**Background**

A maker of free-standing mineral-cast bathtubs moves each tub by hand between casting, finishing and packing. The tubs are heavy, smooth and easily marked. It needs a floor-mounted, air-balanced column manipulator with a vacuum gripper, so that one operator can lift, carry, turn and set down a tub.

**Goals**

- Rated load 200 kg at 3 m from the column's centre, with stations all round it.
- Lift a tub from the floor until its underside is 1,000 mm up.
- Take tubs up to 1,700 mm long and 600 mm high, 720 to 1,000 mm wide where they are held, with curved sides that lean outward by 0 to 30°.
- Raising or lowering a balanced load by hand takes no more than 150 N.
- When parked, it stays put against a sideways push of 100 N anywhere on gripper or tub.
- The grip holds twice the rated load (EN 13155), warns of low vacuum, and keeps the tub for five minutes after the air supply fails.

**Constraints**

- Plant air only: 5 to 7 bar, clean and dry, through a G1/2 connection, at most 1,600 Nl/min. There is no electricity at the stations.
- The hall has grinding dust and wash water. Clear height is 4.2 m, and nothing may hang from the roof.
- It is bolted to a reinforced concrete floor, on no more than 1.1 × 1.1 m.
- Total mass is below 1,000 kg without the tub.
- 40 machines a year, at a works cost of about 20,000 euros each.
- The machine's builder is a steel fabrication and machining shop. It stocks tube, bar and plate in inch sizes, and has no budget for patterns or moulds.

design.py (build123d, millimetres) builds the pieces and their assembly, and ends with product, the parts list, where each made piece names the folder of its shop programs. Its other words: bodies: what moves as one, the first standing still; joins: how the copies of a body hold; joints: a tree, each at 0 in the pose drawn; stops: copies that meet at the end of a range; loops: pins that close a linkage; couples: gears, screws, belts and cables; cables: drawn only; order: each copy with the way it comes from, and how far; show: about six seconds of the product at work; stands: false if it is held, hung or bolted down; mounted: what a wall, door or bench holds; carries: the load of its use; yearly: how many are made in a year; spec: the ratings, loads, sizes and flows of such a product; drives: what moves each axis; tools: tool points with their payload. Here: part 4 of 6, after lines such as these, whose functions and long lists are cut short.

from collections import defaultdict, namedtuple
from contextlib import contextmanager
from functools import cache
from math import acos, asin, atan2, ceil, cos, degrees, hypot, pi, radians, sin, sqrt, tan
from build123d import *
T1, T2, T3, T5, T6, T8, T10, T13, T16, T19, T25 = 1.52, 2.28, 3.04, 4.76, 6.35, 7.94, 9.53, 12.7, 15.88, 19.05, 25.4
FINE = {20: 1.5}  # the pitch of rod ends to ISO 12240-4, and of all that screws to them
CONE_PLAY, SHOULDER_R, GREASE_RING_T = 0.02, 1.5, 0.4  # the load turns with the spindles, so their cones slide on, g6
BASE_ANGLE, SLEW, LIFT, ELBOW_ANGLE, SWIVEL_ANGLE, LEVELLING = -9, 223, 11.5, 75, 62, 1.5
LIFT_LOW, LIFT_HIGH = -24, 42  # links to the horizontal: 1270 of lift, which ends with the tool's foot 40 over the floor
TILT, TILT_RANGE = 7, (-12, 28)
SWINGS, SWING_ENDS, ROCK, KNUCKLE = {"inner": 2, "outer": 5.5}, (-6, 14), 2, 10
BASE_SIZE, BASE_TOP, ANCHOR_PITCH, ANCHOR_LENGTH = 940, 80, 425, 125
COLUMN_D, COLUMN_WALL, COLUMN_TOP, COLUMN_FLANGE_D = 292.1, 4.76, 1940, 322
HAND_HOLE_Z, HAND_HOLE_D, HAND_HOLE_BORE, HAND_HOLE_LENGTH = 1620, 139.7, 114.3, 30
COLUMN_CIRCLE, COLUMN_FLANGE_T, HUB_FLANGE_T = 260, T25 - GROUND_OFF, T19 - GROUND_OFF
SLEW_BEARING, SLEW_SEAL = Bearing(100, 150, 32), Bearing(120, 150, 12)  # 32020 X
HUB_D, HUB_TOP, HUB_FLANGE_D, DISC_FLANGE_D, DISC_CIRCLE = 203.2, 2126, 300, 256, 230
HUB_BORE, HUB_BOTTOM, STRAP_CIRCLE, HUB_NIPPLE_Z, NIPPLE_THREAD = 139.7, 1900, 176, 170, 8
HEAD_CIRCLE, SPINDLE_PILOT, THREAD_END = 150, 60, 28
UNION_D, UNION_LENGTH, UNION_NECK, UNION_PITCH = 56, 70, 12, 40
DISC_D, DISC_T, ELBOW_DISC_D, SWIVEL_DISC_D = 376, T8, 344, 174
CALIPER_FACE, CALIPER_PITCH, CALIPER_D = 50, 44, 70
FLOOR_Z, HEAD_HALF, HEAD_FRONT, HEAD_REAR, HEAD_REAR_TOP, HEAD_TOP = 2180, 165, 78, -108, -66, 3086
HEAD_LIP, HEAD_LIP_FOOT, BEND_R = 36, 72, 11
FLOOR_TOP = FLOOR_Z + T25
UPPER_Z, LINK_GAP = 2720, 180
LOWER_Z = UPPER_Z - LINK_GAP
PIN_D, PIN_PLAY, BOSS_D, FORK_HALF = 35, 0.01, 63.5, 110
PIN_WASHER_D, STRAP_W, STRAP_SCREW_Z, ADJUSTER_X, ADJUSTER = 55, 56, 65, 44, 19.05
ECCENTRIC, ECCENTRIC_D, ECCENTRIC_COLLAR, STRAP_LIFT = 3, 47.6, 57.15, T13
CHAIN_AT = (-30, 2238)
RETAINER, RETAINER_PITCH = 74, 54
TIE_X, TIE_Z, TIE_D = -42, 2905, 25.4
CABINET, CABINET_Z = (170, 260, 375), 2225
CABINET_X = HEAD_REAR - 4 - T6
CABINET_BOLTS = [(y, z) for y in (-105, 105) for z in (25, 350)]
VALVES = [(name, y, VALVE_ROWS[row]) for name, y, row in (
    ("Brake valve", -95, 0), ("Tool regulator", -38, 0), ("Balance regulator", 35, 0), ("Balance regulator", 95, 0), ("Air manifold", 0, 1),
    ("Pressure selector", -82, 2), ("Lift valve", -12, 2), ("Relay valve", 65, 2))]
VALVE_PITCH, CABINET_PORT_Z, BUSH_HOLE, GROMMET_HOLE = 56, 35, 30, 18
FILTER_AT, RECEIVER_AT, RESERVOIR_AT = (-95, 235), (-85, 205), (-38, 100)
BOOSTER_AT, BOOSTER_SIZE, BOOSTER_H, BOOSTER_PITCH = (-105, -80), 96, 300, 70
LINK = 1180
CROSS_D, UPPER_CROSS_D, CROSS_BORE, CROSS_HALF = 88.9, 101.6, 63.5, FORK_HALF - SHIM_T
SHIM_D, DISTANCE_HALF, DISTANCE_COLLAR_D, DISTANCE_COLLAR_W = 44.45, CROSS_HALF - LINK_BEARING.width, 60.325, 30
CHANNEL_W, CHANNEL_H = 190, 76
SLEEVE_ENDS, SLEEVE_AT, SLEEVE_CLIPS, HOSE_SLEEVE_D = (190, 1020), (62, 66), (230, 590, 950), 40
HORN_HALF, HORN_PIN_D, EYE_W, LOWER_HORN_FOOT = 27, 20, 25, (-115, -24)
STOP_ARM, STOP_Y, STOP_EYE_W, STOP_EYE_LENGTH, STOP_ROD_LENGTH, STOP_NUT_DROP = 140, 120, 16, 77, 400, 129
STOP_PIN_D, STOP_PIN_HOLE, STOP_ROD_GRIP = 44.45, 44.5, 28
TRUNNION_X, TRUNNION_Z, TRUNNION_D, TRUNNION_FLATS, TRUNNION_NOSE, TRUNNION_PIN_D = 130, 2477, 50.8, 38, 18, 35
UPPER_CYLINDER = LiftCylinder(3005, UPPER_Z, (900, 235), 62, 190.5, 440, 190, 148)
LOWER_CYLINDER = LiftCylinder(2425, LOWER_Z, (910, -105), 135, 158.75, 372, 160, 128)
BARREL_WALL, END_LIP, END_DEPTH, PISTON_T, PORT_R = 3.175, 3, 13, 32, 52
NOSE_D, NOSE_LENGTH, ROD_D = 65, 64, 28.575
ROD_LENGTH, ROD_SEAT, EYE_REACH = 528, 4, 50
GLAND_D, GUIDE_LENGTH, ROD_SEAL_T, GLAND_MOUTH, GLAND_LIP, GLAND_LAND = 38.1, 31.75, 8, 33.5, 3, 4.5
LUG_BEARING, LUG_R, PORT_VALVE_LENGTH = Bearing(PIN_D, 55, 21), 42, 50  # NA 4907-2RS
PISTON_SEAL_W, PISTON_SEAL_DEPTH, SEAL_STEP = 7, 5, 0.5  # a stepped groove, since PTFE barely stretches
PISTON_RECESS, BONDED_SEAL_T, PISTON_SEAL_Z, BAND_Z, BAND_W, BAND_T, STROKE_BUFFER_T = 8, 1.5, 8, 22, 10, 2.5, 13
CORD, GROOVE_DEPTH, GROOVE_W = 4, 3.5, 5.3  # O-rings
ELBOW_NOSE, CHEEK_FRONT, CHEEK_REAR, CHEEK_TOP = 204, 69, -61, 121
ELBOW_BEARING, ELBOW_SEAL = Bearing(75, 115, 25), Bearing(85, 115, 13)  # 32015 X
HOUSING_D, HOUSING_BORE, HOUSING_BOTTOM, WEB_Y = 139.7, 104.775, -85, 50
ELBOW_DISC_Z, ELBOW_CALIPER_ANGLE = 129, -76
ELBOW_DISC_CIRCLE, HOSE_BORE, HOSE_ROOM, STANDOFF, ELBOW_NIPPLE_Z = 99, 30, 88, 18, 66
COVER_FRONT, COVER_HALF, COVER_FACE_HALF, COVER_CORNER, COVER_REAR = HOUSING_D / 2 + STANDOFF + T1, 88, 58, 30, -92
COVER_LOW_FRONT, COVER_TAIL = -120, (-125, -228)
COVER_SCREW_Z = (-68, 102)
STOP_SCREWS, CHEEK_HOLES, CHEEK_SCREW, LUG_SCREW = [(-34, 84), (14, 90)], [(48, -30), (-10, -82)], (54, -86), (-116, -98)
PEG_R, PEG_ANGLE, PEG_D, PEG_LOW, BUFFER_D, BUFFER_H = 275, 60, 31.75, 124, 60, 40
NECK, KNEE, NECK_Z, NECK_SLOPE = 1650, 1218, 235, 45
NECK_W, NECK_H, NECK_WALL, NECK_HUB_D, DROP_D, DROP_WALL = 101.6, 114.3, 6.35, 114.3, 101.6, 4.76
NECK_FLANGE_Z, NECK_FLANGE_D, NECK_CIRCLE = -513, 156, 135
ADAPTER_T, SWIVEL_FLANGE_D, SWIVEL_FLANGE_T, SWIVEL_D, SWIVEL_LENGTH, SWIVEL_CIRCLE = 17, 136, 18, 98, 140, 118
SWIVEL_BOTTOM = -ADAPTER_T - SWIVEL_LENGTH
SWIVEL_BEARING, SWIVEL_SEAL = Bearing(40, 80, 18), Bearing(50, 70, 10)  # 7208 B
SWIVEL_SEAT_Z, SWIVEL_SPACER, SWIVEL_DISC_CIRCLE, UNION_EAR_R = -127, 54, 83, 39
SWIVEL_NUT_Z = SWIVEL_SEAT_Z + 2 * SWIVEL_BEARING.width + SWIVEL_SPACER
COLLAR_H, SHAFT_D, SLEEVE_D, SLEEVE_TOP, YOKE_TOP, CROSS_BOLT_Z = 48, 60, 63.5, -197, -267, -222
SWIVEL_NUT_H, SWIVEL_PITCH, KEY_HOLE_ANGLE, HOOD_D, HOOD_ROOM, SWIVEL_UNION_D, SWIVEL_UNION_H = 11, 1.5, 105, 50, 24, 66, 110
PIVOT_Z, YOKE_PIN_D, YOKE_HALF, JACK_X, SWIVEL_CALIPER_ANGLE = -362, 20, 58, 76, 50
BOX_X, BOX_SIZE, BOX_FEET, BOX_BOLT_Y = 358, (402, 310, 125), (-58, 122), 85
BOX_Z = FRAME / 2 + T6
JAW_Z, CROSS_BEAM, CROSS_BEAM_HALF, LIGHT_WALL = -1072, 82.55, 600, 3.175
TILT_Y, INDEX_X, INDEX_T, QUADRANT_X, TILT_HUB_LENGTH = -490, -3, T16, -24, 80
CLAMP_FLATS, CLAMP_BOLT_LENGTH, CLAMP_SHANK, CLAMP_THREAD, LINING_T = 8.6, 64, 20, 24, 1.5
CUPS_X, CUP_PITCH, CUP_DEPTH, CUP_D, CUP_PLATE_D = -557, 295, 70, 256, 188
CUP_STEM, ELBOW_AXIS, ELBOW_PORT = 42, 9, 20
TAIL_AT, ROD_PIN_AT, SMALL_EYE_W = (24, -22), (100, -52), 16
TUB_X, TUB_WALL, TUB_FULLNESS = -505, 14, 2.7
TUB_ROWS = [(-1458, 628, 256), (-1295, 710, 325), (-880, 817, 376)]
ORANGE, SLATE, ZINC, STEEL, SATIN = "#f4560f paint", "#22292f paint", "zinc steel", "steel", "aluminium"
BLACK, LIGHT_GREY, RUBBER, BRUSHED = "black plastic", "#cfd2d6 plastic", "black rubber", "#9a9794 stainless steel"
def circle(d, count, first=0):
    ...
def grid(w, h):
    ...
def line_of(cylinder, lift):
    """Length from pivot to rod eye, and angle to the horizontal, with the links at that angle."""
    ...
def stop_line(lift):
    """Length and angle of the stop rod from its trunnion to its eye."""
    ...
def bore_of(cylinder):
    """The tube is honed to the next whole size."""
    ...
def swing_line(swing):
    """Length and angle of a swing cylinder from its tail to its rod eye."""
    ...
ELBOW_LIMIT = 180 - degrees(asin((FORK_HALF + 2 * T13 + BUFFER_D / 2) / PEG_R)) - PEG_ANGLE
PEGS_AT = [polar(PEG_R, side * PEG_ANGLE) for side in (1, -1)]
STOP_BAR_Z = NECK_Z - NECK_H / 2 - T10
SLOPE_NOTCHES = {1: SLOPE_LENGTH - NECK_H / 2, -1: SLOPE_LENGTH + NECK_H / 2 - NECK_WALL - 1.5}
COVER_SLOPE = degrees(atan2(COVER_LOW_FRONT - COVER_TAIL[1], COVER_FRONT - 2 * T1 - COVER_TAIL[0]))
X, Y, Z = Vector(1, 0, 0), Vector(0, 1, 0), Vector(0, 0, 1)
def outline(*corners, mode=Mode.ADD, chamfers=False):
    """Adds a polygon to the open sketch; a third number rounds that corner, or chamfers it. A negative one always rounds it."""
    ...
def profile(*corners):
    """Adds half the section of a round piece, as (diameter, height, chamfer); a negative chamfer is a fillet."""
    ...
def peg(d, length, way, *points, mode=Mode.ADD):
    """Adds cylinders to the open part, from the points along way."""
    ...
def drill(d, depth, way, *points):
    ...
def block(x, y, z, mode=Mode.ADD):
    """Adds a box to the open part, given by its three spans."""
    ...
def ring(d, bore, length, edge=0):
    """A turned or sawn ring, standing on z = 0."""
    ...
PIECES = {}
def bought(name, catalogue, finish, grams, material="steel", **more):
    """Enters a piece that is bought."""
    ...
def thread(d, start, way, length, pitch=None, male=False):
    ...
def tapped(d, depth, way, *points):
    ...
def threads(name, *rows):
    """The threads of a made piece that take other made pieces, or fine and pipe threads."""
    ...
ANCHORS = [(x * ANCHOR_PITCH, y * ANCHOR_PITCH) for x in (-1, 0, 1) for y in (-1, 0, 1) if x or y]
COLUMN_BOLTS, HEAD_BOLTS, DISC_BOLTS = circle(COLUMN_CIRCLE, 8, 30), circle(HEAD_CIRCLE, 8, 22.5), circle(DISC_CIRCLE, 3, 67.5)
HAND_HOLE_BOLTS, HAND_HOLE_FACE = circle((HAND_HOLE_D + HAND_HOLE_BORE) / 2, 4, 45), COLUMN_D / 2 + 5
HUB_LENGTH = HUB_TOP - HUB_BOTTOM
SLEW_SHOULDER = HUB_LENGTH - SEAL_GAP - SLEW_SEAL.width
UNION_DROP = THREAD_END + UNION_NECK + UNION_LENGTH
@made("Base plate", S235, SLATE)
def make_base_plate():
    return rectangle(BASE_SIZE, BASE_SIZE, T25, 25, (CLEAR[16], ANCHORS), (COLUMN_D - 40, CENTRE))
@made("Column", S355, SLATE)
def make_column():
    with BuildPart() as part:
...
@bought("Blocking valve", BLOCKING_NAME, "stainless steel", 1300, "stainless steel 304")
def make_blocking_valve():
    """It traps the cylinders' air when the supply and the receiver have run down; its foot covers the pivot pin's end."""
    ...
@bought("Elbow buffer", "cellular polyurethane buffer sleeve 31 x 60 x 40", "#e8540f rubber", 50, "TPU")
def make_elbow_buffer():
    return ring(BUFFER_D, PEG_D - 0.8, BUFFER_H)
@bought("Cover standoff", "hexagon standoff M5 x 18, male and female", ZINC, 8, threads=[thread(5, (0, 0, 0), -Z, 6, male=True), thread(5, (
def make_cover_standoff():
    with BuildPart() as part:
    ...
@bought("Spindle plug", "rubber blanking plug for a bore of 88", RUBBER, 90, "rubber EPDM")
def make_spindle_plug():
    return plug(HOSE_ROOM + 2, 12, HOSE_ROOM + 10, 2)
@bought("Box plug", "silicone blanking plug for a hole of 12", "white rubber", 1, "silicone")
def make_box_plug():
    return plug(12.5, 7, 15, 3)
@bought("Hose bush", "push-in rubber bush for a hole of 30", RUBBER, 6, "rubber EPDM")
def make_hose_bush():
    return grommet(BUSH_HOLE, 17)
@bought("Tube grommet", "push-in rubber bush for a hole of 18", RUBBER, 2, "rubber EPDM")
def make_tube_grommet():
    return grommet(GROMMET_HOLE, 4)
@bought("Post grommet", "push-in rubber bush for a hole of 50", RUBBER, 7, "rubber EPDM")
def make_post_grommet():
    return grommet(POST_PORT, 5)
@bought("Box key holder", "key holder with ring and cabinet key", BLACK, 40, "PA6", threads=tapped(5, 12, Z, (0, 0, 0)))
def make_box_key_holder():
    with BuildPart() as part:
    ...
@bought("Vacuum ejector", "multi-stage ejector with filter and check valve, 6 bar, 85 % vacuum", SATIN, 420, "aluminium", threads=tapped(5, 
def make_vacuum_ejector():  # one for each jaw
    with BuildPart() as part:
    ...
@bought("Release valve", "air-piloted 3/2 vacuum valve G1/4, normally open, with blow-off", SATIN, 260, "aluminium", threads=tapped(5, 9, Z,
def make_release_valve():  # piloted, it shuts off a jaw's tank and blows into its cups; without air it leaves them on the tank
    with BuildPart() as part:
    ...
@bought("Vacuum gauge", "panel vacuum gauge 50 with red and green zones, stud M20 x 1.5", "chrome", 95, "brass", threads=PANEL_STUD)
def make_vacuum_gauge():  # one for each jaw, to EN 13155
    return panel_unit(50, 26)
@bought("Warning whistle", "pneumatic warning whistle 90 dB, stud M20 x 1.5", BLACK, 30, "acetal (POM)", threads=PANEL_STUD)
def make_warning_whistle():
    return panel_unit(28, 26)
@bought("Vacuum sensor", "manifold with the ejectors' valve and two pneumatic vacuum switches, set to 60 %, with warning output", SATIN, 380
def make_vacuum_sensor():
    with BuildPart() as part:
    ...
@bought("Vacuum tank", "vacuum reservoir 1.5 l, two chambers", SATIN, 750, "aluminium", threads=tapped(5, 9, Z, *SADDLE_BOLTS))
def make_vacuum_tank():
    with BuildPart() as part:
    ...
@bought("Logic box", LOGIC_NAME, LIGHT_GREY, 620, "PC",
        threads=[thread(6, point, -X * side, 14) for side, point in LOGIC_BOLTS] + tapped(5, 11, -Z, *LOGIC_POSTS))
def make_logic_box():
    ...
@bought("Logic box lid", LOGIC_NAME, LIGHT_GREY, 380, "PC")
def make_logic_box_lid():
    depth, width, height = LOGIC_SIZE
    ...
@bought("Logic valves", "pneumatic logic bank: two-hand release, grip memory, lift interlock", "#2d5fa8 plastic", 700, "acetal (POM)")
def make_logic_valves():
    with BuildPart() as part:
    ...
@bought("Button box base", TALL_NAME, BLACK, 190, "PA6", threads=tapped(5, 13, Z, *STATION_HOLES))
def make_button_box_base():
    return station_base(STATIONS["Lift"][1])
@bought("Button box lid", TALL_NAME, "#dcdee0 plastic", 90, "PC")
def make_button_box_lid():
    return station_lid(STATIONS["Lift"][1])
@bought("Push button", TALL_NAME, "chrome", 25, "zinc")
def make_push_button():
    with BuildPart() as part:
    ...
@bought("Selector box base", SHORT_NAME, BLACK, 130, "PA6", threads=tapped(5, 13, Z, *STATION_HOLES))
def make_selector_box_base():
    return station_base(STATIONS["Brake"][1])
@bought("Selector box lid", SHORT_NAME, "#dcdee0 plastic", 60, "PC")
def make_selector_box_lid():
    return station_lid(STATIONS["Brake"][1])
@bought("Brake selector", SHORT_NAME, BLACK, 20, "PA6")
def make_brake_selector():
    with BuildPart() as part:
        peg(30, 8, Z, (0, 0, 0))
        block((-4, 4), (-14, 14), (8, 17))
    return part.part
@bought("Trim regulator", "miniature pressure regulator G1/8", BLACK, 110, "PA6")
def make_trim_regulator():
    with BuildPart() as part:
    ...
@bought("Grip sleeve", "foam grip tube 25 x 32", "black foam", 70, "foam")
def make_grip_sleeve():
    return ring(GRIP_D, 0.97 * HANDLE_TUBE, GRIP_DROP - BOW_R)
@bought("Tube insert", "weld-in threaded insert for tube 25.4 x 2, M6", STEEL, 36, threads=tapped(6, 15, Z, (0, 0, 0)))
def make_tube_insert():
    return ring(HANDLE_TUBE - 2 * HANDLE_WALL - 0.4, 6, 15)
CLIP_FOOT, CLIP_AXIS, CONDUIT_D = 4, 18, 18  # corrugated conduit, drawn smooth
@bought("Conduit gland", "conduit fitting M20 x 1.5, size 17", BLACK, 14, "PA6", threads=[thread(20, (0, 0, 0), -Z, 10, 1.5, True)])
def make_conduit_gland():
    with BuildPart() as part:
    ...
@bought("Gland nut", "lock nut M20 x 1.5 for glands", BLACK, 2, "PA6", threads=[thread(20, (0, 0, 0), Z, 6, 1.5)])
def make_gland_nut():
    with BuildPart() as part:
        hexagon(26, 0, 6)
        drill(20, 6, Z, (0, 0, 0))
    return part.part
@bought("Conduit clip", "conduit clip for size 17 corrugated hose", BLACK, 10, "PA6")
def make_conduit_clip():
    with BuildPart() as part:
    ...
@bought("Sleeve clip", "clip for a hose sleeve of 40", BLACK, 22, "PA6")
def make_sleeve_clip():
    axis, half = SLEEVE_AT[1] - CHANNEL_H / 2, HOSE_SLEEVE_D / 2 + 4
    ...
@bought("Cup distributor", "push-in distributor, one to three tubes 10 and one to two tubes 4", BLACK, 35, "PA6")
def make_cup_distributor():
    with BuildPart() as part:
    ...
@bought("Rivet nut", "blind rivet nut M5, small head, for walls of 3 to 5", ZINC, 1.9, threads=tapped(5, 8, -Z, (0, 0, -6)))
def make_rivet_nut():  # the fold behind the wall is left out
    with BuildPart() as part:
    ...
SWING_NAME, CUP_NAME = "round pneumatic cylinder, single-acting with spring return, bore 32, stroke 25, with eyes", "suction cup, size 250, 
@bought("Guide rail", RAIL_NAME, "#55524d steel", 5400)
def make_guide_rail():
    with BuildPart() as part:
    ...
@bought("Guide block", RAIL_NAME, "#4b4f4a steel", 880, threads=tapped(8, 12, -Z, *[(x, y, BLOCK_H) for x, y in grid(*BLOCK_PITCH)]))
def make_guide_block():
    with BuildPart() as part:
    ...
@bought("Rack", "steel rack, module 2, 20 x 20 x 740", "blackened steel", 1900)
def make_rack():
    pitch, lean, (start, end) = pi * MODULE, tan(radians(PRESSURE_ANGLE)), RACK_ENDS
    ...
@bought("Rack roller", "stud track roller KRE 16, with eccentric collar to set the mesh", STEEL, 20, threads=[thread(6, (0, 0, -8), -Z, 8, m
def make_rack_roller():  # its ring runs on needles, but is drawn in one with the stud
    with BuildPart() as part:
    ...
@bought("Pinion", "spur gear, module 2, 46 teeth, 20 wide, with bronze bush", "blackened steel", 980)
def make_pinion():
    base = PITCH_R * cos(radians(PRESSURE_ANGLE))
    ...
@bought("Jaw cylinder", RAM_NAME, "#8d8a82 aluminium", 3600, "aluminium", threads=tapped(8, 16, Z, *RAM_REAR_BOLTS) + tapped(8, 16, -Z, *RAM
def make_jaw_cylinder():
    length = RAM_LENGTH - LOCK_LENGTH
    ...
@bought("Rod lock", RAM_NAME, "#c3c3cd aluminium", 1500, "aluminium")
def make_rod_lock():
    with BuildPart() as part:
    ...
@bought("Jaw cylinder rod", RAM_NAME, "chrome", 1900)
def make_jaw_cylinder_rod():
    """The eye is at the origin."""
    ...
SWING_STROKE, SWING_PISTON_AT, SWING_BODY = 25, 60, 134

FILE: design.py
@bought("Swing cylinder", SWING_NAME, "stainless steel", 260, "aluminium")
def make_swing_cylinder():
    """The tail's pin is at the origin."""
    with BuildPart() as part:
        with BuildSketch(Plane.XZ):
            profile((0, 18), (35, 18, 2), (35, SWING_BODY - 14, 2), (22, SWING_BODY - 14), (22, SWING_BODY), (10.1, SWING_BODY),
                    (10.1, SWING_PISTON_AT + 14 + SWING_STROKE / 2), (32, SWING_PISTON_AT + 14 + SWING_STROKE / 2), (32, SWING_PISTON_AT - SWING_STROKE / 2),
                    (0, SWING_PISTON_AT - SWING_STROKE / 2))
        revolve(axis=Axis.Z)
        peg(22, SMALL_EYE_W - 0.2, X, (0.1 - SMALL_EYE_W / 2, 0, 0))
        block((0.1 - SMALL_EYE_W / 2, SMALL_EYE_W / 2 - 0.1), (-11, 11), (0, 19))
        drill(10.02, SMALL_EYE_W, X, (-SMALL_EYE_W / 2, 0, 0))
    return part.part


@bought("Swing cylinder rod", SWING_NAME, "chrome", 130)
def make_swing_cylinder_rod():
    """The eye is at the origin."""
    piston_at = SWING_PISTON_AT - swing_line(sum(SWING_ENDS) / 2)[0]
    with BuildPart() as part:
        eye(10, 26, 14)
        peg(10, -piston_at - 12, Z, (0, 0, piston_at))
        peg(31.9, 14, Z, (0, 0, piston_at))
        hexagon(16, -46, -28)
        drill(10.02, 14, X, (-7, 0, 0))
    return part.part


@bought("Suction cup", CUP_NAME, "#858a93 rubber", 620, "rubber NBR")
def make_suction_cup():
    """Its collar is rolled over the plate's rim. The ribs of its lip are left out."""
    rim = CUP_PLATE_D / 2
    with BuildPart() as part:
        with BuildSketch(Plane.XZ):
            outline((5, 42), (rim, 42), (rim, 34), (rim - 6, 34), (rim - 6, 30), (rim + 7, 30, 5), (rim + 9, 42), (CUP_D / 2 - 8, 50, 16),
                    (CUP_D / 2, CUP_DEPTH), (CUP_D / 2 - 12, CUP_DEPTH), (rim, 54), (5, 54))
        revolve(axis=Axis.Z)
    return part.part


@bought("Cup plate", CUP_NAME, "#b9bbb8 aluminium", 830, "aluminium",
        threads=[thread(16, (0, 0, -12), -Z, CUP_STEM - 12, male=True), thread(10, (0, 0, -CUP_STEM), Z, 9, 1)])
def make_cup_plate():
    with BuildPart() as part:
        with BuildSketch(Plane.XZ):
            profile((10, -CUP_STEM), (16, -CUP_STEM), (16, 0), (36, 0, 1), (36, 34), (CUP_PLATE_D, 34), (CUP_PLATE_D, 42), (10, 42))
        revolve(axis=Axis.Z)
    return part.part


@bought("Cup elbow", "push-in swivel elbow M10 x 1, tube 10", "nickel", 25, "brass", threads=[thread(10, (0, 0, 0), -Z, 8, 1, True)])
def make_cup_elbow():
    with BuildPart() as part:
        peg(10, 8, -Z, (0, 0, 0))
        peg(15.5, 17, Z, (0, 0, 0))
        peg(14, ELBOW_PORT, X, (0, 0, ELBOW_AXIS))
        drill(7, 18, Z, (0, 0, -8))
        drill(10, ELBOW_PORT, X, (0, 0, ELBOW_AXIS))
    return part.part


def clamp_lever(hub):
    """Adds an adjustable lever's hub and handle, on z = 0, to the open part."""
    peg(13, hub - 20, Z, (0, 0, 0))
    peg(19, 22, Z, (0, 0, hub - 20))
    peg(9, 52, Vector(cos(radians(22)), 0, sin(radians(22))), (3, 0, hub - 6))


@bought("Cup clamp lever", "adjustable clamp lever, male M10 x 50", BLACK, 78, threads=[thread(10, (0, 0, -20), -Z, 30, male=True)])
def make_cup_clamp_lever():
    with BuildPart() as part:
        clamp_lever(42)
        peg(16, 3, Z, (0, 0, 0))
        peg(10, 50, -Z, (0, 0, 0))
    return part.part


@bought("Friction washer", "brake lining washer 10.5 x 28 x 1.5, friction 0.4", "#5a4636 plastic", 2, "bakelite")
def make_friction_washer():
    return ring(28, 10.5, LINING_T)


@bought("Tilt clamp lever", "adjustable clamp lever, female M10", BLACK, 70, threads=tapped(10, 22, Z, (0, 0, 0)))
def make_tilt_clamp_lever():
    with BuildPart() as part:
        clamp_lever(24)
        peg(19, 4, Z, (0, 0, 0))
        drill(10, 22, Z, (0, 0, 0))
    return part.part


def oval(z, half_length, half_width):
    points = [(half_length * abs(x) ** (2 / TUB_FULLNESS) * (1 if x > 0 else -1), half_width * abs(y) ** (2 / TUB_FULLNESS) * (1 if y > 0 else -1), z)
              for x, y in circle(2, 32, 360 / 64)]
    return Face(Wire([Edge.make_spline(points, periodic=True, parameters=list(range(33)))]))


@bought("Bathtub", "free-standing mineral cast bathtub, the load", "#efedeb plastic", 103000, "acrylic", prop=True)
def make_bathtub():
    (floor, *foot), middle, (rim, *mouth) = TUB_ROWS
    with BuildPart() as part:
        loft([oval(*row) for row in TUB_ROWS], ruled=True)
        loft([oval(z, a - TUB_WALL, b - TUB_WALL) for z, a, b in ((floor + 40, *foot), middle, (rim + 1, *[v + 6 for v in mouth]))], ruled=True, mode=Mode.SUBTRACT)
        with BuildSketch(Plane.XZ.offset(-mouth[1] - 20)):
            with Locations((0, rim - 62)):
                SlotOverall(84, 12)  # overflow
        extrude(amount=80, mode=Mode.SUBTRACT)
    return part.part


# ================================================================ where each copy goes, and in what order

class Frame:
    """Three axes at a point. A mirrored frame places the same pieces as their mirror image."""

    def __init__(self, origin=Vector(), x=X, y=Y, z=Z):
        self.origin, self.axes = origin, (x, y, z)

    def way(self, v):
        return sum((axis * k for axis, k in zip(self.axes, Vector(v))), Vector())

    def at(self, *point):
        return self.origin + self.way(point or (0, 0, 0))

    def spin(self, axis):
        """The axis of a turn, whose sense a mirror reverses."""
        x, y, z = self.axes
        return self.way(axis) * x.cross(y).dot(z)

    def moved(self, *point):
        return Frame(self.at(*point), *self.axes)

    def turned(self, axis, angle):
        return Frame(self.origin, *(self.way(v.rotate(Axis((0, 0, 0), axis), angle)) for v in (X, Y, Z)))

    def side(self, axis, sign):
        return Frame(self.origin, *(self.way(v * (sign if v == axis else 1)) for v in (X, Y, Z)))

    def flat(self, u, v, *point):
        """The place of a plate whose outline runs along u and v."""
        return Plane(self.at(*point), self.way(u), self.way(u).cross(self.way(v))).location

    def along(self, way, *point, x=None):
        """The place of a piece whose z axis points that way."""
        return Plane(self.at(*point), self.way(x or (Y if abs(way.X) > 0.9 else X)), self.way(way)).location


SIDES = (1, -1)
LOCKED = ("M6x10", "M6x12", "M6x16", "M6x25", "M8x16", "M8x25", "M8x30", "M8x35", "M10x20", "M12x25", "M12x45", "M16x45", "M16x55")  # short grips, set screws, pin ends, pistons
places, bodies = defaultdict(list), defaultdict(list)
order, joins, joints, loops, stops, drives = [], [], [], [], [], []
open_steps, open_body = [order], ["pedestal"]


def numbers(vector):
    return [round(v, 6) + 0 for v in vector]


def on(body):
    """The copies that follow belong to this body."""
    open_body[0] = body


def copy_of(name, place, body=None):
    places[name].append(place)
    copy = f"{name}-{len(places[name])}"
    bodies[body or open_body[0]].append(copy)
    return copy


def step(copies, way, travel, **words):
    """way: where they come from, or a list of moves from their place outward."""
    if isinstance(way, list):
        words["path"] = [numbers(move) for move in way]
    elif way is not None and open_steps[-1]:
        words.update({"from": numbers(way.normalized()), "travel": travel})
    open_steps[-1].append({"put": list(copies), **words})


def join(copy, kind, *others):
    joins.extend([copy, other, kind] for other in others)


def put(name, place, way=None, travel=150, weld=(), press=(), **words):
    """One copy in one step; it comes along its own z axis unless a way is given."""
    copy = copy_of(name, place)
    step([copy], place.z_axis.direction if way is None else way, travel, **words)
    for kind, others in (("weld", weld), ("press", press)):
        join(copy, kind, *([others] if isinstance(others, str) else others))
    return copy


def put_unit(parts, place, way=None, travel=150):
    """The parts of a bought unit, each (name, body), in one step."""
    copies = [copy_of(name, place, body) for name, body in parts]
    step(copies, place.z_axis.direction if way is None else way, travel)
    return copies


@contextmanager
def group(name, way=None, travel=300):
    """What is put inside is built on the bench, and then goes in as one."""
    steps = []
    open_steps.append(steps)
    yield
    open_steps.pop()
    first = not open_steps[-1]
    open_steps[-1].append({"group": name, "steps": steps})
    step([f"@{name}"], None if first else way, travel)

def fasten(kind, size, frame, way, *points, travel=None, then=None, lock="thread lock"):
    """Screws, nuts or washers in one step; their heads face that way, and then is a move from the side."""
    d, *length = size if isinstance(size, tuple) else (size,)
    label = f"M{d}" + f"x{FINE.get(d)}" * (d in FINE) + "".join(f"x{v}" for v in length)
    name = f"{kind} {label}" + f", {lock}" * (label in LOCKED)
    PIECES[name] = {"bought": f"{STANDARDS[kind]} {label}", "finish": ZINC}
    copies = [copy_of(name, frame.along(way, *point)) for point in points]
    travel = travel or sum(length, 0) + 2 * d + 5
    step(copies, [frame.way(way) * travel, frame.way(then)] if then else frame.way(way), travel)
    return copies


def level(points, z):
    return [(x, y, z) for x, y in points]


def joint(name, kind, parent, child, frame, axis, **words):
    joints.append({"name": name, "type": kind, "on": parent, "moves": child, "at": numbers(frame.at()),
                   "axis": numbers(frame.spin(axis) if kind == "hinge" else frame.way(axis)), **words})


def loop(first, second, frame, axis):
    loops.append({"between": [first, second], "at": numbers(frame.at()), "axis": numbers(frame.way(axis))})


def stop(name, at, *between):
    stops.append({"joint": name, "at": at, "between": list(between)})


WORLD = Frame()
BASE = WORLD.turned(Z, BASE_ANGLE)
HAND_HOLE = BASE.moved(0, HAND_HOLE_FACE, BASE_TOP + HAND_HOLE_Z)
HEAD = WORLD.turned(Z, SLEW)
UPPER, LOWER = (HEAD.moved(0, 0, z).turned(-Y, LIFT) for z in (UPPER_Z, LOWER_Z))
CHEEKS = Frame(UPPER.at(LINK, 0, 0), *HEAD.axes)
ELBOW = CHEEKS.moved(ELBOW_NOSE, 0, 0)
TERMINAL = ELBOW.turned(Z, ELBOW_ANGLE)
SLOPE = TERMINAL.moved(KNEE, 0, NECK_Z).turned(Y, NECK_SLOPE)
SWIVEL = TERMINAL.moved(NECK, 0, NECK_FLANGE_Z)
YOKE = SWIVEL.turned(Z, SWIVEL_ANGLE)
TOOL = YOKE.moved(0, 0, PIVOT_Z).turned(-Y, LEVELLING)
SLIDE = TOOL.moved(0, 0, JAW_Z)
CABINET_BACK = HEAD.moved(CABINET_X, 0, CABINET_Z)
BOX = TOOL.moved(BOX_X, 0, BOX_Z)
JAWS = {"near": 1, "far": -1}
CAP_CLIP_RUNS = {"near": Vector(-0.6, 0, -0.8), "far": Vector(0, 0, -1)}


def tilted(sign):
    return SLIDE.side(Y, sign).moved(0, TILT_Y, 0).turned(X, TILT)


def cylinder_frame(c):
    return HEAD.moved(0, 0, c.pivot_z).turned(-Y, line_of(c, LIFT)[1])


def pin_ends(frame, half, z, sides=SIDES):
    """A washer and a screw on the ends of a pivot pin."""
    for side in sides:
        put("Pin washer", frame.along(Y * side, 0, side * (half + T5 / 2), z), travel=30)
        fasten("Hex bolt", (12, 25), frame, Y * side, (0, side * (half + T5), z))


def caliper(frame, radius, z, facing):
    """It slides over the disc's rim; facing is the side of its mounting face."""
    place = frame.along(facing, radius, 0, z, x=X)
    parts = [copy_of("Brake caliper", place), copy_of("Brake pad", place), copy_of("Brake pad", place * Rot(180, 0, 0))]
    step(parts, frame.way(X), 80)
    join(parts[0], "glue", *parts[1:])  # the linings come bonded, one to the body and one to its piston, which is drawn in one with it
    return parts[1]


def build_pedestal():
    on("pedestal")
    under = BASE_TOP - T25
    with group("column"):
        plate = put("Base plate", BASE.flat(X, Y, 0, 0, BASE_TOP - T25 / 2))
        column = put("Column", BASE.along(Z, 0, 0, BASE_TOP), weld=plate)
        for k in range(4):
            frame = BASE.turned(Z, 45 + 90 * k)
            put("Column gusset", frame.flat(X, Z, 0, 0, BASE_TOP), frame.way(X + Z), weld=(plate, column))
        put("Column flange", BASE.flat(X, Y, 0, 0, COLUMN_TOP - COLUMN_FLANGE_T / 2), weld=column)
        put("Hand hole ring", HAND_HOLE.along(Y, 0, -HAND_HOLE_LENGTH, 0), travel=50, weld=column)
    put("Hand hole cover", HAND_HOLE.along(Y, 0, T10 / 2, 0), travel=30)
    fasten("Cap screw", (6, 20), HAND_HOLE, Y, *[(x, T10, z) for x, z in HAND_HOLE_BOLTS])
    put("Air inlet", HAND_HOLE.along(Y, 0, T10, 0), travel=40)
    # Resin anchors, which go on 125 into the concrete; only what stands above the floor is drawn
    anchors = fasten("Threaded rod", (16, ANCHOR_LENGTH), BASE, Z, *level(ANCHORS, ANCHOR_LENGTH))
    fasten("Nut", 16, BASE, -Z, *level(ANCHORS, under), travel=60)
    fasten("Washer", 16, BASE, Z, *level(ANCHORS, BASE_TOP), travel=60)
    fasten("Nut", 16, BASE, Z, *level(ANCHORS, BASE_TOP + WASHER[16][2]), travel=60)
    return anchors


def build_slewing_bearing():
    frame = BASE.moved(0, 0, HUB_BOTTOM)
    rotor = HEAD.moved(0, 0, HUB_BOTTOM)
    rings = (("Slew bearing cup", "pedestal"), ("Slew bearing cone", "head"))
    with group("slewing bearing", Z, 300):
        hub = put("Slew hub", frame.along(Z))
        put("Hub flange", BASE.flat(X, Y, 0, 0, COLUMN_TOP + HUB_FLANGE_T / 2), -Z, weld=hub)
        put("Disc flange", BASE.flat(X, Y, 0, 0, HUB_TOP - T6 / 2), travel=30, weld=hub)
        put("Grease nipple", frame.along(Y, 0, HUB_D / 2, HUB_NIPPLE_Z), travel=20)
        pairs = [put_unit(rings, frame.along(way, 0, 0, z), travel=60) for way, z in ((Z, SLEW_SHOULDER - SLEW_BEARING.width), (-Z, SLEW_BEARING.width))]
        put("Slew lip seal", frame.along(Z, 0, 0, HUB_LENGTH - SLEW_SEAL.width), travel=30, press=hub)
        brake_disc = put("Slew brake disc", BASE.flat(X, Y, 0, 0, HUB_TOP + DISC_T / 2), travel=30)
        for x, y in DISC_BOLTS:
            fasten("Hex bolt", (8, 16), BASE, -Z, (x, y, HUB_TOP - T6), travel=25, then=(x, y, 0))
        on("head")
        put("Slew spindle", rotor.along(Z), travel=300)  # it slides through the cones, which the nut sets
        joins.extend([cup, hub, "press"] for cup, _ in pairs)
        put("Slew grease ring", rotor.along(-Z), travel=50)
        put("Slew lock nut", rotor.along(-Z, 0, 0, -GREASE_RING_T), travel=50)
        step([copy_of("Column union rotor", rotor.along(-Z, 0, 0, -THREAD_END)),
              copy_of("Column union body", frame.along(-Z, 0, 0, -THREAD_END - UNION_NECK), "pedestal")], -Z, 40)
        on("pedestal")
        put("Union strap", frame.along(Z), -Z)
        fasten("Cap screw", (8, 16), frame, -Z, *level(circle(STRAP_CIRCLE, 2), -T3))
        fasten("Cap screw", (5, 10), frame, -Z, *level(UNION_BOLTS, -UNION_DROP - T3))
    for x, y in COLUMN_BOLTS:  # the worst of them takes 27 kN, against a preload of 70
        fasten("Washer", 16, BASE, Z, (x, y, COLUMN_TOP + HUB_FLANGE_T), travel=10, then=(x, y, 0))
        fasten("Cap screw", (16, 45), BASE, Z, (x, y, COLUMN_TOP + HUB_FLANGE_T + WASHER[16][2]), travel=55, then=(x, y, 0))
    threads("Slew spindle", thread(SLEW_BEARING.bore, (0, 0, -THREAD_END), Z, THREAD_END + 1, 2, True))
    return brake_disc


def build_head(brake_disc):
    on("head")
    with group("head frame", Z, 120):
        floor = put("Head floor", HEAD.flat(X, Y, 0, 0, FLOOR_Z + T25 / 2))
        for side in SIDES:
            frame = HEAD.side(Y, side)
            with group(f"upright {side}", frame.way(Y + Z)):
                upright = put("Near upright" if side > 0 else "Far upright", HEAD.flat(X * side, Z, 0, side * HEAD_HALF, FLOOR_TOP))
                bosses = [put("Head boss" if z in HEAD_PINS else "Eccentric boss", frame.along(-Y, 0, HEAD_HALF - T6, z), weld=upright) for z in BOSS_HEIGHTS]
                liner = put("Upright liner", frame.flat(X, Z, 0, HEAD_HALF - HEAD_LIP + T6 / 2, 0), frame.way(-Y), 80, weld=(upright, *bosses))
                for way in SIDES:
                    put("Adjuster block", frame.flat(X, Y, way * ADJUSTER_X, HEAD_HALF + ADJUSTER / 2, LOWER_Z - ECCENTRIC), frame.way(Y), weld=upright)
                if side > 0:
                    bracket = put("Stop bracket", HEAD.flat(X, Z, 0, HEAD_HALF - T25 / 2, TRUNNION_Z), HEAD.way(X), weld=upright)
                    put("Stop bracket face", HEAD.flat(X, Z, 0, HEAD_HALF + T6 / 2, TRUNNION_Z), HEAD.way(Y), weld=(upright, bracket))
                else:
                    put("Head lug", frame.flat(Y, Z, HEAD_FRONT - 25, HEAD_HALF, FLOOR_Z + 70), frame.way(Y), weld=upright)
            join(upright, "weld", floor)
            if side > 0:
                tie = put("Head tie", HEAD.along(-Y, TIE_X, HEAD_HALF - HEAD_LIP, TIE_Z), weld=liner)
        join(tie, "weld", liner)
        put("Cabinet plate", CABINET_BACK.flat(Y, Z, T6 / 2, 0, 0), HEAD.way(-X + Z), weld=floor)
    fasten("Cap screw", (16, 55), HEAD, Z, *level(HEAD_BOLTS, FLOOR_TOP), travel=80, then=(300, 0, 0))
    put("Push-in fitting", HEAD.along(Z, 0, 0, FLOOR_TOP), travel=40)
    rear = HEAD.turned(Z, 180)
    pad = caliper(rear, DISC_D / 2, FLOOR_Z - CALIPER_FACE, Z)
    fasten("Hex bolt", (8, 40), rear.moved(DISC_D / 2, 0, 0), Z, *level(CALIPER_BOLTS, FLOOR_TOP))
    fasten("Button screw", (6, 10), HEAD, Y, (CHAIN_AT[0], HEAD_HALF, CHAIN_AT[1]))
    joint("slew", "hinge", "pedestal", "head", WORLD.moved(0, 0, HUB_TOP), Z, holds_by=[pad, brake_disc])


def build_cabinet():
    on("head")
    _, width, height = CABINET
    back, inside = CABINET_BACK.along(-X, x=-Y), -CABINET_WALL - T8
    with group("air cabinet", HEAD.way(-X), 100):
        shell = put("Air cabinet", back)
        for ports, way, z in ((ROOF_PORTS, Z, height), (FLOOR_PORTS, -Z, 0)):
            for x, y in ports:
                put("Tube grommet", CABINET_BACK.along(way, x, y, z), travel=10, press=shell)
        for side, name, (x, z) in ((1, "Filter regulator", FILTER_AT), (-1, "Air receiver", RECEIVER_AT)):
            place = CABINET_BACK.along(Y * side, x, side * width / 2, z, x=-X * side)
            put_unit([(part, None) for part in ([name, "Regulator knob", "Shut-off knob", "Shut-off key"] if side > 0 else [name])], place, travel=40)
            fasten("Button screw", (6, 10), CABINET_BACK, -Y * side, *[(x, side * (width / 2 - CABINET_WALL), z + y) for _, y, _ in SIDE_BOLTS])
        x, z = RECEIVER_AT
        put("Safety valve", CABINET_BACK.along(Z, x, -width / 2 - RECEIVER_TOP[2], z + RECEIVER_TOP[1]), travel=40)
        x, y = RESERVOIR_AT
        put_unit([(name, None) for name in ("Pilot reservoir", "Reservoir silencer", "Reservoir vent tube")], CABINET_BACK.along(Z, x, y, height, x=Y), travel=40)
        fasten("Button screw", (6, 10), CABINET_BACK, -Z, *[(x, y + k * 15, height - CABINET_WALL) for k in SIDES])
        put("Booster", CABINET_BACK.along(Z, *BOOSTER_AT, height), travel=40)
        fasten("Button screw", (6, 10), CABINET_BACK, -Z, *level(BOOSTER_BOLTS, height - CABINET_WALL))
    with group("valve plate", HEAD.way(-X), 200):
        plate = put("Valve plate", CABINET_BACK.flat(Y, Z, inside + T8 / 2, 0, 0))
        for name, y, z in VALVES:
            put(name, CABINET_BACK.along(-X, inside, y, z, x=-Y), travel=30)
        fasten("Cap screw", (5, 10), CABINET_BACK, -X, *[(inside - 4, y, z + k * VALVE_PITCH / 2) for _, y, z in VALVES for k in SIDES], travel=120)
    fasten("Cap screw", (6, 16), CABINET_BACK, -X, *[(inside, y, z) for y, z in CABINET_BOLTS], travel=190)
    put("Hose bush", CABINET_BACK.along(-X, inside, 0, CABINET_PORT_Z), travel=190, press=plate)
    put("Air cabinet door", back, travel=40)


def build_cylinder(size, c):
    """A tie-rod cylinder: the upper one pulls, the lower one pushes."""
    frame, body, rod_body = cylinder_frame(c), f"{size.lower()} cylinder", f"{size.lower()} rod"
    reach, ahead = line_of(c, LIFT)[0], frame.way(X)
    rear = c.start + T13 + END_LIP
    front, rod_end = rear + c.length, reach - EYE_REACH
    piston_at = rod_end - ROD_LENGTH + ROD_SEAT - PISTON_T

    def o_ring(x):
        name, bore = f"{size} cap seal", round(bore_of(c) - 2 * GROOVE_DEPTH)
        PIECES[name] = {"bought": f"ORING {bore}x{CORD}", "finish": RUBBER, "material": "rubber NBR"}
        O_RINGS[name] = bore
        put(name, frame.along(X, x, 0, 0), travel=25)

    on(body)
    barrel_copy = put(f"{size} barrel", frame.along(X, rear, 0, 0))
    on(rod_body)
    with group(f"{body} piston", ahead, 500):
        piston_copy = put(f"{size} piston", frame.along(X, piston_at, 0, 0))
        mouth = X if c is UPPER_CYLINDER else -X  # toward the pressure
        put(f"{size} piston seal", frame.along(mouth, piston_at + piston_z(c, PISTON_SEAL_Z) - mouth.X * PISTON_SEAL_W / 2, 0, 0), travel=25)
        step([copy_of(f"{size} guide band", frame.along(X, piston_at + piston_z(c, BAND_Z) - BAND_W / 2 + 0.15, 0, 0))], None, 0, in_place="wound")
        put("Piston rod", frame.along(X, rod_end - ROD_LENGTH, 0, 0), travel=30)
        put("Bonded seal", frame.along(-X, piston_at + PISTON_RECESS, 0, 0), travel=30)
        fasten("Hex bolt", (16, 45), frame, -X, (piston_at + PISTON_RECESS - BONDED_SEAL_T, 0, 0))
    on(body)
    with group(f"{body} rear cap", -ahead, 40):
        cap = put(f"{size} rear cap", frame.along(-X, rear, 0, 0, x=-Z))
        o_ring(rear + END_DEPTH / 2)
        if c is UPPER_CYLINDER:
            buffer = put("Stroke buffer", frame.along(X, rear + END_DEPTH, 0, 0), travel=30)
            join(buffer, "glue", cap)
            stop("lift", LIFT_HIGH - LIFT, piston_copy, buffer)
    with group(f"{body} front cap", ahead, 500):
        cap = put(f"{size} front cap", frame.along(X, front, 0, 0, x=Z))
        o_ring(front - END_DEPTH / 2)
        top = front + END_LIP + NOSE_LENGTH
        put("Rod guide", frame.along(-X, top - SEAL_GROOVE_END - GLAND_LAND, 0, 0), travel=80, press=cap)
        put("Rod seal", frame.along(-X, top - GLAND_LIP, 0, 0), ahead, 20)
    put(f"{size} front plate", frame.flat(Z, -Y, front + END_LIP + T13 / 2, 0, 0), travel=500)
    with group(f"{body} tail", -ahead, 30):
        plate = put(f"{size} rear plate", frame.flat(Z, -Y, c.start + T13 / 2, 0, 0))
        lug = put(f"{size} cylinder lug", frame.flat(X, Z), -ahead, weld=plate)
        outer_ring, _ = put_unit((("Lug bearing outer ring", None), ("Lug bearing inner ring", "head")), frame.along(Y, 0, -LUG_BEARING.width / 2, 0), travel=40)
        join(outer_ring, "press", lug)
    ties, outer = grid(c.ties, c.ties), front + END_LIP + T13
    length = c.length + 60
    fasten("Threaded rod", (12, length), frame, X, *[((c.start + outer + length) / 2, y, z) for y, z in ties])
    fasten("Nut", 12, frame, X, *[(outer, y, z) for y, z in ties])
    fasten("Nut", 12, frame, -X, *[(c.start, y, z) for y, z in ties])
    ports = [frame.along(X, front + END_LIP, -PORT_R, 0), frame.along(-X, rear - END_LIP, -PORT_R, 0)]
    for name, place in zip(("Hose-burst valve", "Air fuse"), ports if c is UPPER_CYLINDER else ports[::-1]):
        put(name, place, travel=28)
    on(rod_body)
    with group(f"{body} rod end", ahead, 50):
        rod_eye = put("Cylinder rod end", frame.along(X, reach, 0, 0, x=Y))
        for side in SIDES:
            join(put("Rod end seal", frame.along(Y * side, reach, side * 0.36 * EYE_W, 0), travel=20), "glue", rod_eye)
        fasten("Thin nut", 20, frame, -X, (rod_end + 10, 0, 0))
    threads("Piston rod", *tapped(16, 32, Z, (0, 0, 0)), *tapped(20, 32, -Z, (0, 0, ROD_LENGTH)))
    joint(f"{body} swing", "hinge", "head", body, frame, -Y)
    joint(f"{body} stroke", "slide", body, rod_body, frame.moved(front, 0, 0), X)
    loop(rod_body, f"{size.lower()} link", frame.moved(reach, 0, 0), Y)
    return barrel_copy, piston_copy


def hang_cylinder(size, c):
    with group(f"{size.lower()} cylinder", cylinder_frame(c).way(Z if c is UPPER_CYLINDER else X), 400):
        parts = build_cylinder(size, c)
    on("head")
    for side in SIDES:
        put("Cylinder spacer", HEAD.along(-Y * side, 0, side * (FORK_HALF - 0.1), c.pivot_z), [HEAD.way((-72, 0, 0)), HEAD.way((0, 0, 250)), HEAD.way((-300, 0, 0))])
    put("Head pin", HEAD.along(Y, 0, -HEAD_HALF, c.pivot_z), travel=350)
    pin_ends(HEAD, HEAD_HALF, c.pivot_z, SIDES if c is UPPER_CYLINDER else [-1])
    return parts


def pin_rod_end(link, c):
    frame = link.moved(c.eye[0], 0, c.eye[1])
    outer = HORN_HALF + T10
    for side in SIDES:
        put("Horn spacer", frame.along(-Y * side, 0, side * HORN_HALF, 0), frame.way(X), 70)
    put("Horn pin", frame.along(Y, 0, -outer, 0), travel=90)
    for side in SIDES:
        put("Small pin washer", frame.along(Y * side, 0, side * (outer + T3 / 2), 0), travel=20)
        fasten("Button screw", (8, 16), frame, Y * side, (0, side * (outer + T3), 0))


def build_link(size, frame, c):
    body = f"{size.lower()} link"
    on(body)
    with group(body, HEAD.way(X + Z), 500):
        beam = put(f"{size} link", frame.along(X, x=Z) if size == "Upper" else frame.along(Z))
        tubes = [put("Upper cross tube" if size == "Upper" else "Cross tube", frame.along(Y, x, -CROSS_HALF, 0), frame.way(X if x else -X), weld=beam) for x in (0, LINK)]
        horns = [put(f"{size} horn", frame.flat(X, Z, c.eye[0], side * (HORN_HALF + T10 / 2), 0), frame.way(Z if size == "Upper" else -Z), weld=beam) for side in SIDES]
        if size == "Upper":
            put("Stop pin", frame.along(Y, STOP_ARM, 0, 0), weld=beam)
        else:
            for x, way in zip(LOWER_HORN_FOOT, (-1, 1)):
                put("Horn rib", frame.flat(Y, Z, c.eye[0] + x + way * T8 / 2, 0, 0), [frame.way(X * 70 * way), frame.way(-Z * 100)], weld=(beam, *horns))
            for x in SLEEVE_CLIPS:
                put("Sleeve clip", frame.along(Z, x, SLEEVE_AT[0], CHANNEL_H / 2), travel=30)
                fasten("Button screw", (6, 12), frame, Z, (x, SLEEVE_AT[0], CHANNEL_H / 2 + CLIP_FOOT), travel=70)
        for tube, x, carrier in zip(tubes, (0, LINK), ("head", "elbow")):
            put_unit([("Distance sleeve", carrier)], frame.along(Y, x, 0, 0), travel=2 * CROSS_HALF)
            pairs = [put_unit((("Link bearing outer ring", None), ("Link bearing inner ring", carrier)),
                              frame.along(Y * side, x, side * DISTANCE_HALF, 0), travel=40) for side in SIDES]
            joins.extend([outer, tube, "press"] for outer, _ in pairs)


def pin_link(name, frame, half, z, way):
    """The pin slides through both bearings; shims fill the fork."""
    for side in SIDES:
        put("Bearing shim", frame.along(Y * side, 0, side * CROSS_HALF, z), frame.way(way), 220)
    put(name, frame.along(Y, 0, -half, z), travel=2 * half + 20)


def drop_stop_rod(frame, length):
    """Its nut lands before the tool's foot does, and carries the arm with its empty tool, 32 kN."""
    on("stop rod")
    top_nut, top = length - stop_line(LIFT_LOW)[0] + TRUNNION_FLATS / 2, length - STOP_EYE_LENGTH + STOP_ROD_GRIP
    parts = [put("Stop rod", frame.along(X, top, 0, 0), travel=STOP_ROD_LENGTH + 45)]
    for kind, x in (("Nut", top_nut), ("Thin nut", top_nut + HEXAGON[20][2]), ("Thin nut", length - STOP_EYE_LENGTH - 10)):
        parts += fasten(kind, 20, frame, X, (x, 0, 0), travel=top + 10 - x)
    return parts


def build_parallelogram():
    on("stop trunnion")
    length, angle = stop_line(LIFT)
    rod_frame = HEAD.moved(TRUNNION_X, STOP_Y, TRUNNION_Z).turned(-Y, angle)
    trunnion = put("Stop trunnion", rod_frame.along(Y, x=X), HEAD.way(-Y), 60)

    hang_cylinder("Lower", LOWER_CYLINDER)
    low = LOWER_CYLINDER.pivot_z
    put("Pin retainer", HEAD.flat(X, Z, 0, HEAD_HALF + T3 / 2, low), HEAD.way(Y), 30)
    fasten("Hex bolt", (12, 25), HEAD, Y, (0, HEAD_HALF + T3, low))
    fasten("Cap screw", (6, 10), HEAD, Y, *[(x, HEAD_HALF + T3, low + z) for x, z in grid(RETAINER_PITCH, RETAINER_PITCH)])

    for side in SIDES:
        put("Eccentric bush", HEAD.along(Y * side, 0, side * FORK_HALF, LOWER_Z - ECCENTRIC, x=Z), travel=80)
    for size, frame, c in (("Lower", LOWER, LOWER_CYLINDER), ("Upper", UPPER, UPPER_CYLINDER)):
        build_link(size, frame, c)
        on("head")
        pin_link("Head pin", HEAD, HEAD_HALF, c.link_z, Z - X)
        if c is LOWER_CYLINDER:
            rod_parts = drop_stop_rod(rod_frame, length)
    on("lower link")
    pin_rod_end(LOWER, LOWER_CYLINDER)
    on("head")
    for side in SIDES:
        frame, face = HEAD.side(Y, side), HEAD_HALF + STRAP_LIFT + T6
        put("Strap packer", frame.flat(X, Z, 0, HEAD_HALF + STRAP_LIFT / 2, LOWER_Z), frame.way(Y), 40)
        put("Pivot strap", frame.flat(X, Z, 0, face - T6 / 2, LOWER_Z), frame.way(Y), 40)
        fasten("Washer", 12, frame, Y, (0, face, LOWER_Z), (0, face, UPPER_Z))
        fasten("Hex bolt", (12, 45), frame, Y, *[(0, face + WASHER[12][2], z) for z in (LOWER_Z, UPPER_Z)])
        fasten("Button screw", (6, 25), frame, Y, (0, face, LOWER_Z + STRAP_SCREW_Z))
        for way in SIDES:
            fasten("Set screw", (8, 35), frame, X * way, (way * (ECCENTRIC_COLLAR / 2 + 35), HEAD_HALF + ADJUSTER / 2 - 3, LOWER_Z - ECCENTRIC))

    on("stop rod")
    lowered = {copy: numbers(rod_frame.way(-X * (STOP_ROD_GRIP + 2))) for copy in rod_parts}  # then the rod is screwed up into the eye
    put("Stop rod end", rod_frame.along(X, length, 0, 0, x=Y), rod_frame.way(Y), 80, aside=lowered)
    fasten("Nut", 20, rod_frame, -X, (-STOP_NUT_DROP, 0, 0), travel=60)  # run up to limit the lift under a low ceiling
    fasten("Nut", 20, rod_frame, -X, (-STOP_NUT_DROP - HEXAGON[20][2], 0, 0), travel=45)
    on("upper link")
    put("Small pin washer", UPPER.along(Y, STOP_ARM, STOP_Y + STOP_EYE_W / 2 + T3 / 2, 0), travel=30)
    fasten("Button screw", (8, 16), UPPER, Y, (STOP_ARM, STOP_Y + STOP_EYE_W / 2 + T3, 0))

    upper_parts = hang_cylinder("Upper", UPPER_CYLINDER)
    top = UPPER_CYLINDER.pivot_z
    put_unit([("Blocking valve", None), ("Blocking valve vent tube", None)], HEAD.along(Y, 0, HEAD_HALF, top, x=-X), travel=50)
    fasten("Cap screw", (6, 16), HEAD, Y, *[(-x, HEAD_HALF + 8, top + z) for x, z in VALVE_EARS], travel=150)
    on("upper link")
    pin_rod_end(UPPER, UPPER_CYLINDER)

    joint("lift", "hinge", "head", "upper link", UPPER, -Y, range=[LIFT_LOW - LIFT, LIFT_HIGH - LIFT])
    joint("lower link pivot", "hinge", "head", "lower link", LOWER, -Y)
    joint("elbow pivot", "hinge", "upper link", "elbow", CHEEKS, -Y)
    loop("lower link", "elbow", LOWER.moved(LINK, 0, 0), Y)
    joint("stop trunnion swing", "hinge", "head", "stop trunnion", rod_frame, -Y)
    joint("stop rod travel", "slide", "stop trunnion", "stop rod", rod_frame, X)
    loop("stop rod", "upper link", rod_frame.moved(length, 0, 0), Y)
    stop("lift", LIFT_LOW - LIFT, rod_parts[1], trunnion)
    # The speed is that with the empty tool. The booster gives 9 bar, and the regulators pass 8 of them without a pause.
    # There is no friction brake: the blocking valve shuts the air in when the supply fails, and the valves in the ports when a hose does
    drives.append({"joint": "lift", "by": list(upper_parts), "rated": lift_torque(8), "peak": lift_torque(9), "speed": 24, "brake": True})


def lift_torque(bar):
    """Of both cylinders with the links level, in N m."""
    torque = 0
    for c, rod in ((UPPER_CYLINDER, ROD_D), (LOWER_CYLINDER, 0)):
        lever = abs(line_of(c, 0.5)[0] - line_of(c, -0.5)[0]) / radians(1)
        torque += bar / 10 * pi / 4 * (bore_of(c) ** 2 - rod ** 2) * lever / 1000
    return round(torque, -1)


def build_elbow():
    on("elbow")
    middle, outer = (CHEEK_TOP + HOUSING_BOTTOM) / 2, FORK_HALF + T13
    rings = (("Elbow bearing cup", None), ("Elbow bearing cone", "terminal arm"))
    with group("elbow", HEAD.way(X), 200):
        plate = put("Elbow cross plate", CHEEKS.flat(Y, Z, CHEEK_FRONT - T8 / 2, 0, middle))
        webs = [put("Elbow web", CHEEKS.flat(X, Z, CHEEK_FRONT + WEB_LENGTH / 2, side * (WEB_Y + T6 / 2), middle), HEAD.way(X), weld=plate) for side in SIDES]
        decks = [put("Elbow deck", ELBOW.flat(X, Y, 0, 0, z), HEAD.way(X), weld=(plate, *webs)) for z in (HOUSING_BOTTOM + T10 / 2, CHEEK_TOP - T10 / 2)]
        housing = put("Elbow housing", ELBOW.along(Z, 0, 0, HOUSING_BOTTOM), HEAD.way(X), weld=webs + decks)
        cheeks = [put("Elbow cheek", CHEEKS.flat(X, Z, 0, side * (FORK_HALF + T13 / 2), 0), HEAD.way(Y * side), weld=(plate, *decks)) for side in SIDES]
        caliper_face = ELBOW_DISC_Z + DISC_T / 2 - CALIPER_FACE
        put("Caliper arm", ELBOW.flat(X, Y, 0, 0, caliper_face - T16 / 2), HEAD.way(-Y), weld=cheeks[1])
        put("Elbow lug", ELBOW.flat(X, Z, 0, COVER_HALF - T6 / 2, 0), -Z, 40, weld=decks[0])
        fasten("Cap screw", (6, 10), ELBOW, Y, (LUG_SCREW[0], COVER_HALF, LUG_SCREW[1]))
        fasten("Cap screw", (6, 10), CHEEKS, Y, (CHEEK_SCREW[0], outer, CHEEK_SCREW[1]))
        put("Grease nipple", ELBOW.along(-Y, 0, -HOUSING_D / 2, ELBOW_NIPPLE_Z), travel=20)
        pairs = [put_unit(rings, ELBOW.along(way, 0, 0, z), travel=50)
                 for way, z in ((Z, ELBOW_SHOULDER - ELBOW_BEARING.width), (-Z, HOUSING_BOTTOM + ELBOW_BEARING.width))]
        put("Elbow lip seal", ELBOW.along(Z, 0, 0, CHEEK_TOP - ELBOW_SEAL.width), travel=30, press=housing)
    for z, way in ((-LINK_GAP, -Z), (0, Z)):
        pin_link("Elbow pin", CHEEKS, outer, z, way)
        pin_ends(CHEEKS, outer, z)
    plates = []
    for side in SIDES:
        plates.append(put("Elbow stop", CHEEKS.flat(X, Z, 0, side * (outer + T13 / 2), 0), HEAD.way(Y * side), 30))
        fasten("Hex bolt", (8, 25), CHEEKS, Y * side, *[(x, side * (outer + T13), z) for x, z in STOP_SCREWS])

    on("terminal arm")
    with group("terminal arm", Z, 300):
        spindle = put("Elbow spindle", TERMINAL.along(Z))
        bar = put("Stop bar", TERMINAL.flat(X, Y, 0, 0, STOP_BAR_Z + T10 / 2), -Z, 300, weld=spindle)
        stop_pegs = [put("Stop peg", TERMINAL.along(Z, *at, PEG_LOW), -Z, 30, weld=bar) for at in PEGS_AT]
        tube = put("Arm level tube", TERMINAL.along(X, 0, 0, NECK_Z, x=Z), weld=(spindle, bar))
        slope = put("Arm sloping tube", SLOPE.along(X, x=Z), TERMINAL.way(X), weld=tube)
        drop = put("Arm drop tube", SWIVEL.along(Z, 0, 0, T13), TERMINAL.way(X), weld=slope)
        put("Drop tube cap", SLOPE.flat(X, Y, SLOPE_NOTCHES[1], 0, (NECK_H - T3) / 2), weld=drop)
        put("Arm flange", SWIVEL.flat(X, Y, 0, 0, T13 / 2), -Z, weld=drop)
        put("Spindle plug", TERMINAL.along(Z, 0, 0, NECK_Z + NECK_H / 2), travel=30, press=spindle)
        buffers = [put("Elbow buffer", TERMINAL.along(Z, *at, PEG_LOW + 1), -Z, 50, press=stop_peg) for at, stop_peg in zip(PEGS_AT, stop_pegs)]
        brake_disc = put("Elbow brake disc", TERMINAL.flat(X, Y, 0, 0, ELBOW_DISC_Z + DISC_T / 2), -Z, 260)
        fasten("Cap screw", (6, 20), TERMINAL, -Z, *level(ELBOW_DISC_BOLTS, ELBOW_DISC_Z), travel=270)
    joins.extend([cup, housing, "press"] for cup, _ in pairs)
    put("Elbow grease ring", TERMINAL.along(-Z, 0, 0, HOUSING_BOTTOM), travel=40)
    put("Elbow lock nut", TERMINAL.along(-Z, 0, 0, HOUSING_BOTTOM - GREASE_RING_T), travel=40)
    threads("Elbow spindle", thread(ELBOW_BEARING.bore, (0, 0, ELBOW_THREAD_END), Z, HOUSING_BOTTOM + 1 - ELBOW_THREAD_END, 2, True))

    on("elbow")
    pad = caliper(ELBOW.turned(Z, ELBOW_CALIPER_ANGLE), ELBOW_DISC_D / 2, ELBOW_DISC_Z + DISC_T / 2, -Z)
    fasten("Cap screw", (8, 30), ELBOW, -Z, *level(ELBOW_CALIPER_BOLTS, caliper_face - T16))
    for z in COVER_SCREW_Z:
        put("Cover standoff", ELBOW.along(X, HOUSING_D / 2, 0, z), travel=40)
    with group("elbow cover", HEAD.way(X), 260):
        cover = put("Elbow cover", ELBOW.along(Z))
        put("Cover floor", ELBOW.moved(COVER_TAIL[0], 0, COVER_TAIL[1]).turned(-Y, COVER_SLOPE).flat(X, Y, 0, 0, -T1 / 2), -Z, weld=cover)
    fasten("Button screw", (5, 8), ELBOW, X, *[(COVER_FRONT, 0, z) for z in COVER_SCREW_Z])
    ends = [round(side * ELBOW_LIMIT - ELBOW_ANGLE, 2) for side in SIDES]
    # At its stops the tool and the largest tub clear the pedestal by 110, however the swivel is turned
    joint("elbow", "hinge", "elbow", "terminal arm", ELBOW, Z, range=ends[::-1], holds_by=[pad, brake_disc])
    for at, buffer, plate in zip(ends, buffers, plates):
        stop("elbow", at, buffer, plate)

def build_swivel():
    on("terminal arm")
    rings = (("Swivel bearing outer ring", "terminal arm"), ("Swivel bearing inner ring", "tool"))
    width, disc_z = SWIVEL_BEARING.width, SWIVEL_BOTTOM - DISC_T / 2
    with group("swivel", -Z, 140):
        housing = put("Swivel housing", SWIVEL.along(Z))
        put("Swivel lip seal", SWIVEL.along(-Z, 0, 0, SWIVEL_BOTTOM + SWIVEL_SEAL.width), travel=30, press=housing)
        pairs = [put_unit(rings, SWIVEL.along(Z, 0, 0, SWIVEL_SEAT_Z))]
        put("Outer bearing spacer", SWIVEL.along(Z, 0, 0, SWIVEL_SEAT_Z + width))
        on("tool")
        put("Inner bearing spacer", YOKE.along(Z, 0, 0, SWIVEL_SEAT_Z + width))
        pairs.append(put_unit(rings, SWIVEL.along(Z, 0, 0, SWIVEL_NUT_Z - width)))
        put("Swivel shaft", YOKE.along(Z), -Z, 180)  # it slides through the inner rings, which the nut clamps
        joins.extend([outer, housing, "press"] for outer, _ in pairs)
        put("Swivel lock nut", YOKE.along(Z, 0, 0, SWIVEL_NUT_Z), travel=40)
        on("terminal arm")
        put("Swivel adapter", SWIVEL.along(Z), travel=40)
        fasten("Cap screw", (8, 30), SWIVEL, -Z, *level(SWIVEL_BOLTS, -ADAPTER_T - SWIVEL_FLANGE_T), travel=280)
        fasten("Set screw", (6, 25), SWIVEL, -Z, *level(JACKING_SCREWS, -ADAPTER_T - 25), travel=280)  # they press the housing off its spigot
        step([copy_of("Swivel union rotor", YOKE.along(Z, 0, 0, SHAFT_TOP), "tool"), copy_of("Swivel union body", SWIVEL.along(Z))], Z, 60)
        fasten("Cap screw", (5, 12), SWIVEL, Z, *level(EAR_BOLTS, 4), travel=130)
        front = YOKE.turned(Z, -90)
        put("Swivel collar", front.along(Z, 0, 0, SWIVEL_BOTTOM), -Z, 200)
        fasten("Set screw", (10, 20), front, X, (SWIVEL_D / 2 + 20, 0, SWIVEL_BOTTOM + COLLAR_H - 9))
        brake_disc = put("Swivel brake disc", SWIVEL.flat(X, Y, 0, 0, disc_z), -Z, 160)
        fasten("Cap screw", (6, 20), SWIVEL, -Z, *level(SWIVEL_DISC_BOLTS, SWIVEL_BOTTOM - DISC_T), travel=170)
    for x, y in NECK_BOLTS:
        fasten("Cap screw", (8, 25), SWIVEL, Z, (x, y, T13), then=(0, 200 if y > 0 else -200, 0))
    threads("Swivel shaft", thread(SWIVEL_BEARING.bore, (0, 0, SHAFT_TOP), -Z, SHAFT_TOP - SWIVEL_NUT_Z + 1, SWIVEL_PITCH, True),
            thread(SWIVEL_BEARING.bore, (0, 0, SHAFT_END), Z, SHAFT_THREAD, SWIVEL_PITCH, True))

    on("tool")
    with group("yoke", -Z, 120):
        plate = put("Yoke plate", YOKE.flat(X, Y, 0, 0, YOKE_TOP - T16 / 2))
        put("Yoke sleeve", YOKE.along(Z), weld=plate)
        for side in SIDES:
            put("Yoke cheek", YOKE.flat(X, Z, 0, side * (YOKE_HALF + T13 / 2), PIVOT_Z), -Z, weld=plate)
    put("Swivel lock nut", YOKE.along(-Z, 0, 0, YOKE_NUT_Z), travel=220)
    put("Fitted bolt", YOKE.along(-X, -SLEEVE_D / 2, 0, CROSS_BOLT_Z), travel=110)
    fasten("Locking nut", 12, YOKE, X, (SLEEVE_D / 2, 0, CROSS_BOLT_Z))
    for x, y in SWIVEL_CALIPER_BOLTS:
        put("Caliper post", YOKE.along(Z, x, y, YOKE_TOP), YOKE.way((x, y, 0)), 60)
    pad = caliper(YOKE.turned(Z, SWIVEL_CALIPER_ANGLE), SWIVEL_DISC_D / 2, disc_z, -Z)
    fasten("Hex bolt", (8, 90), YOKE, -Z, *level(SWIVEL_CALIPER_BOLTS, YOKE_TOP - T16), travel=200)
    joint("swivel", "hinge", "terminal arm", "tool", SWIVEL, Z, holds_by=[pad, brake_disc])


def clip(wall, frame, way, point, run, name="Conduit clip"):
    """The tubes' walls are too thin to tap, so each clip has a rivet nut."""
    join(put("Rivet nut", frame.along(way, *point), travel=30), "crimp", wall)
    put(name, frame.along(way, *point, x=run), travel=30)
    fasten("Button screw", (5, 16), frame, way, Vector(point) + way * CLIP_FOOT, travel=56)
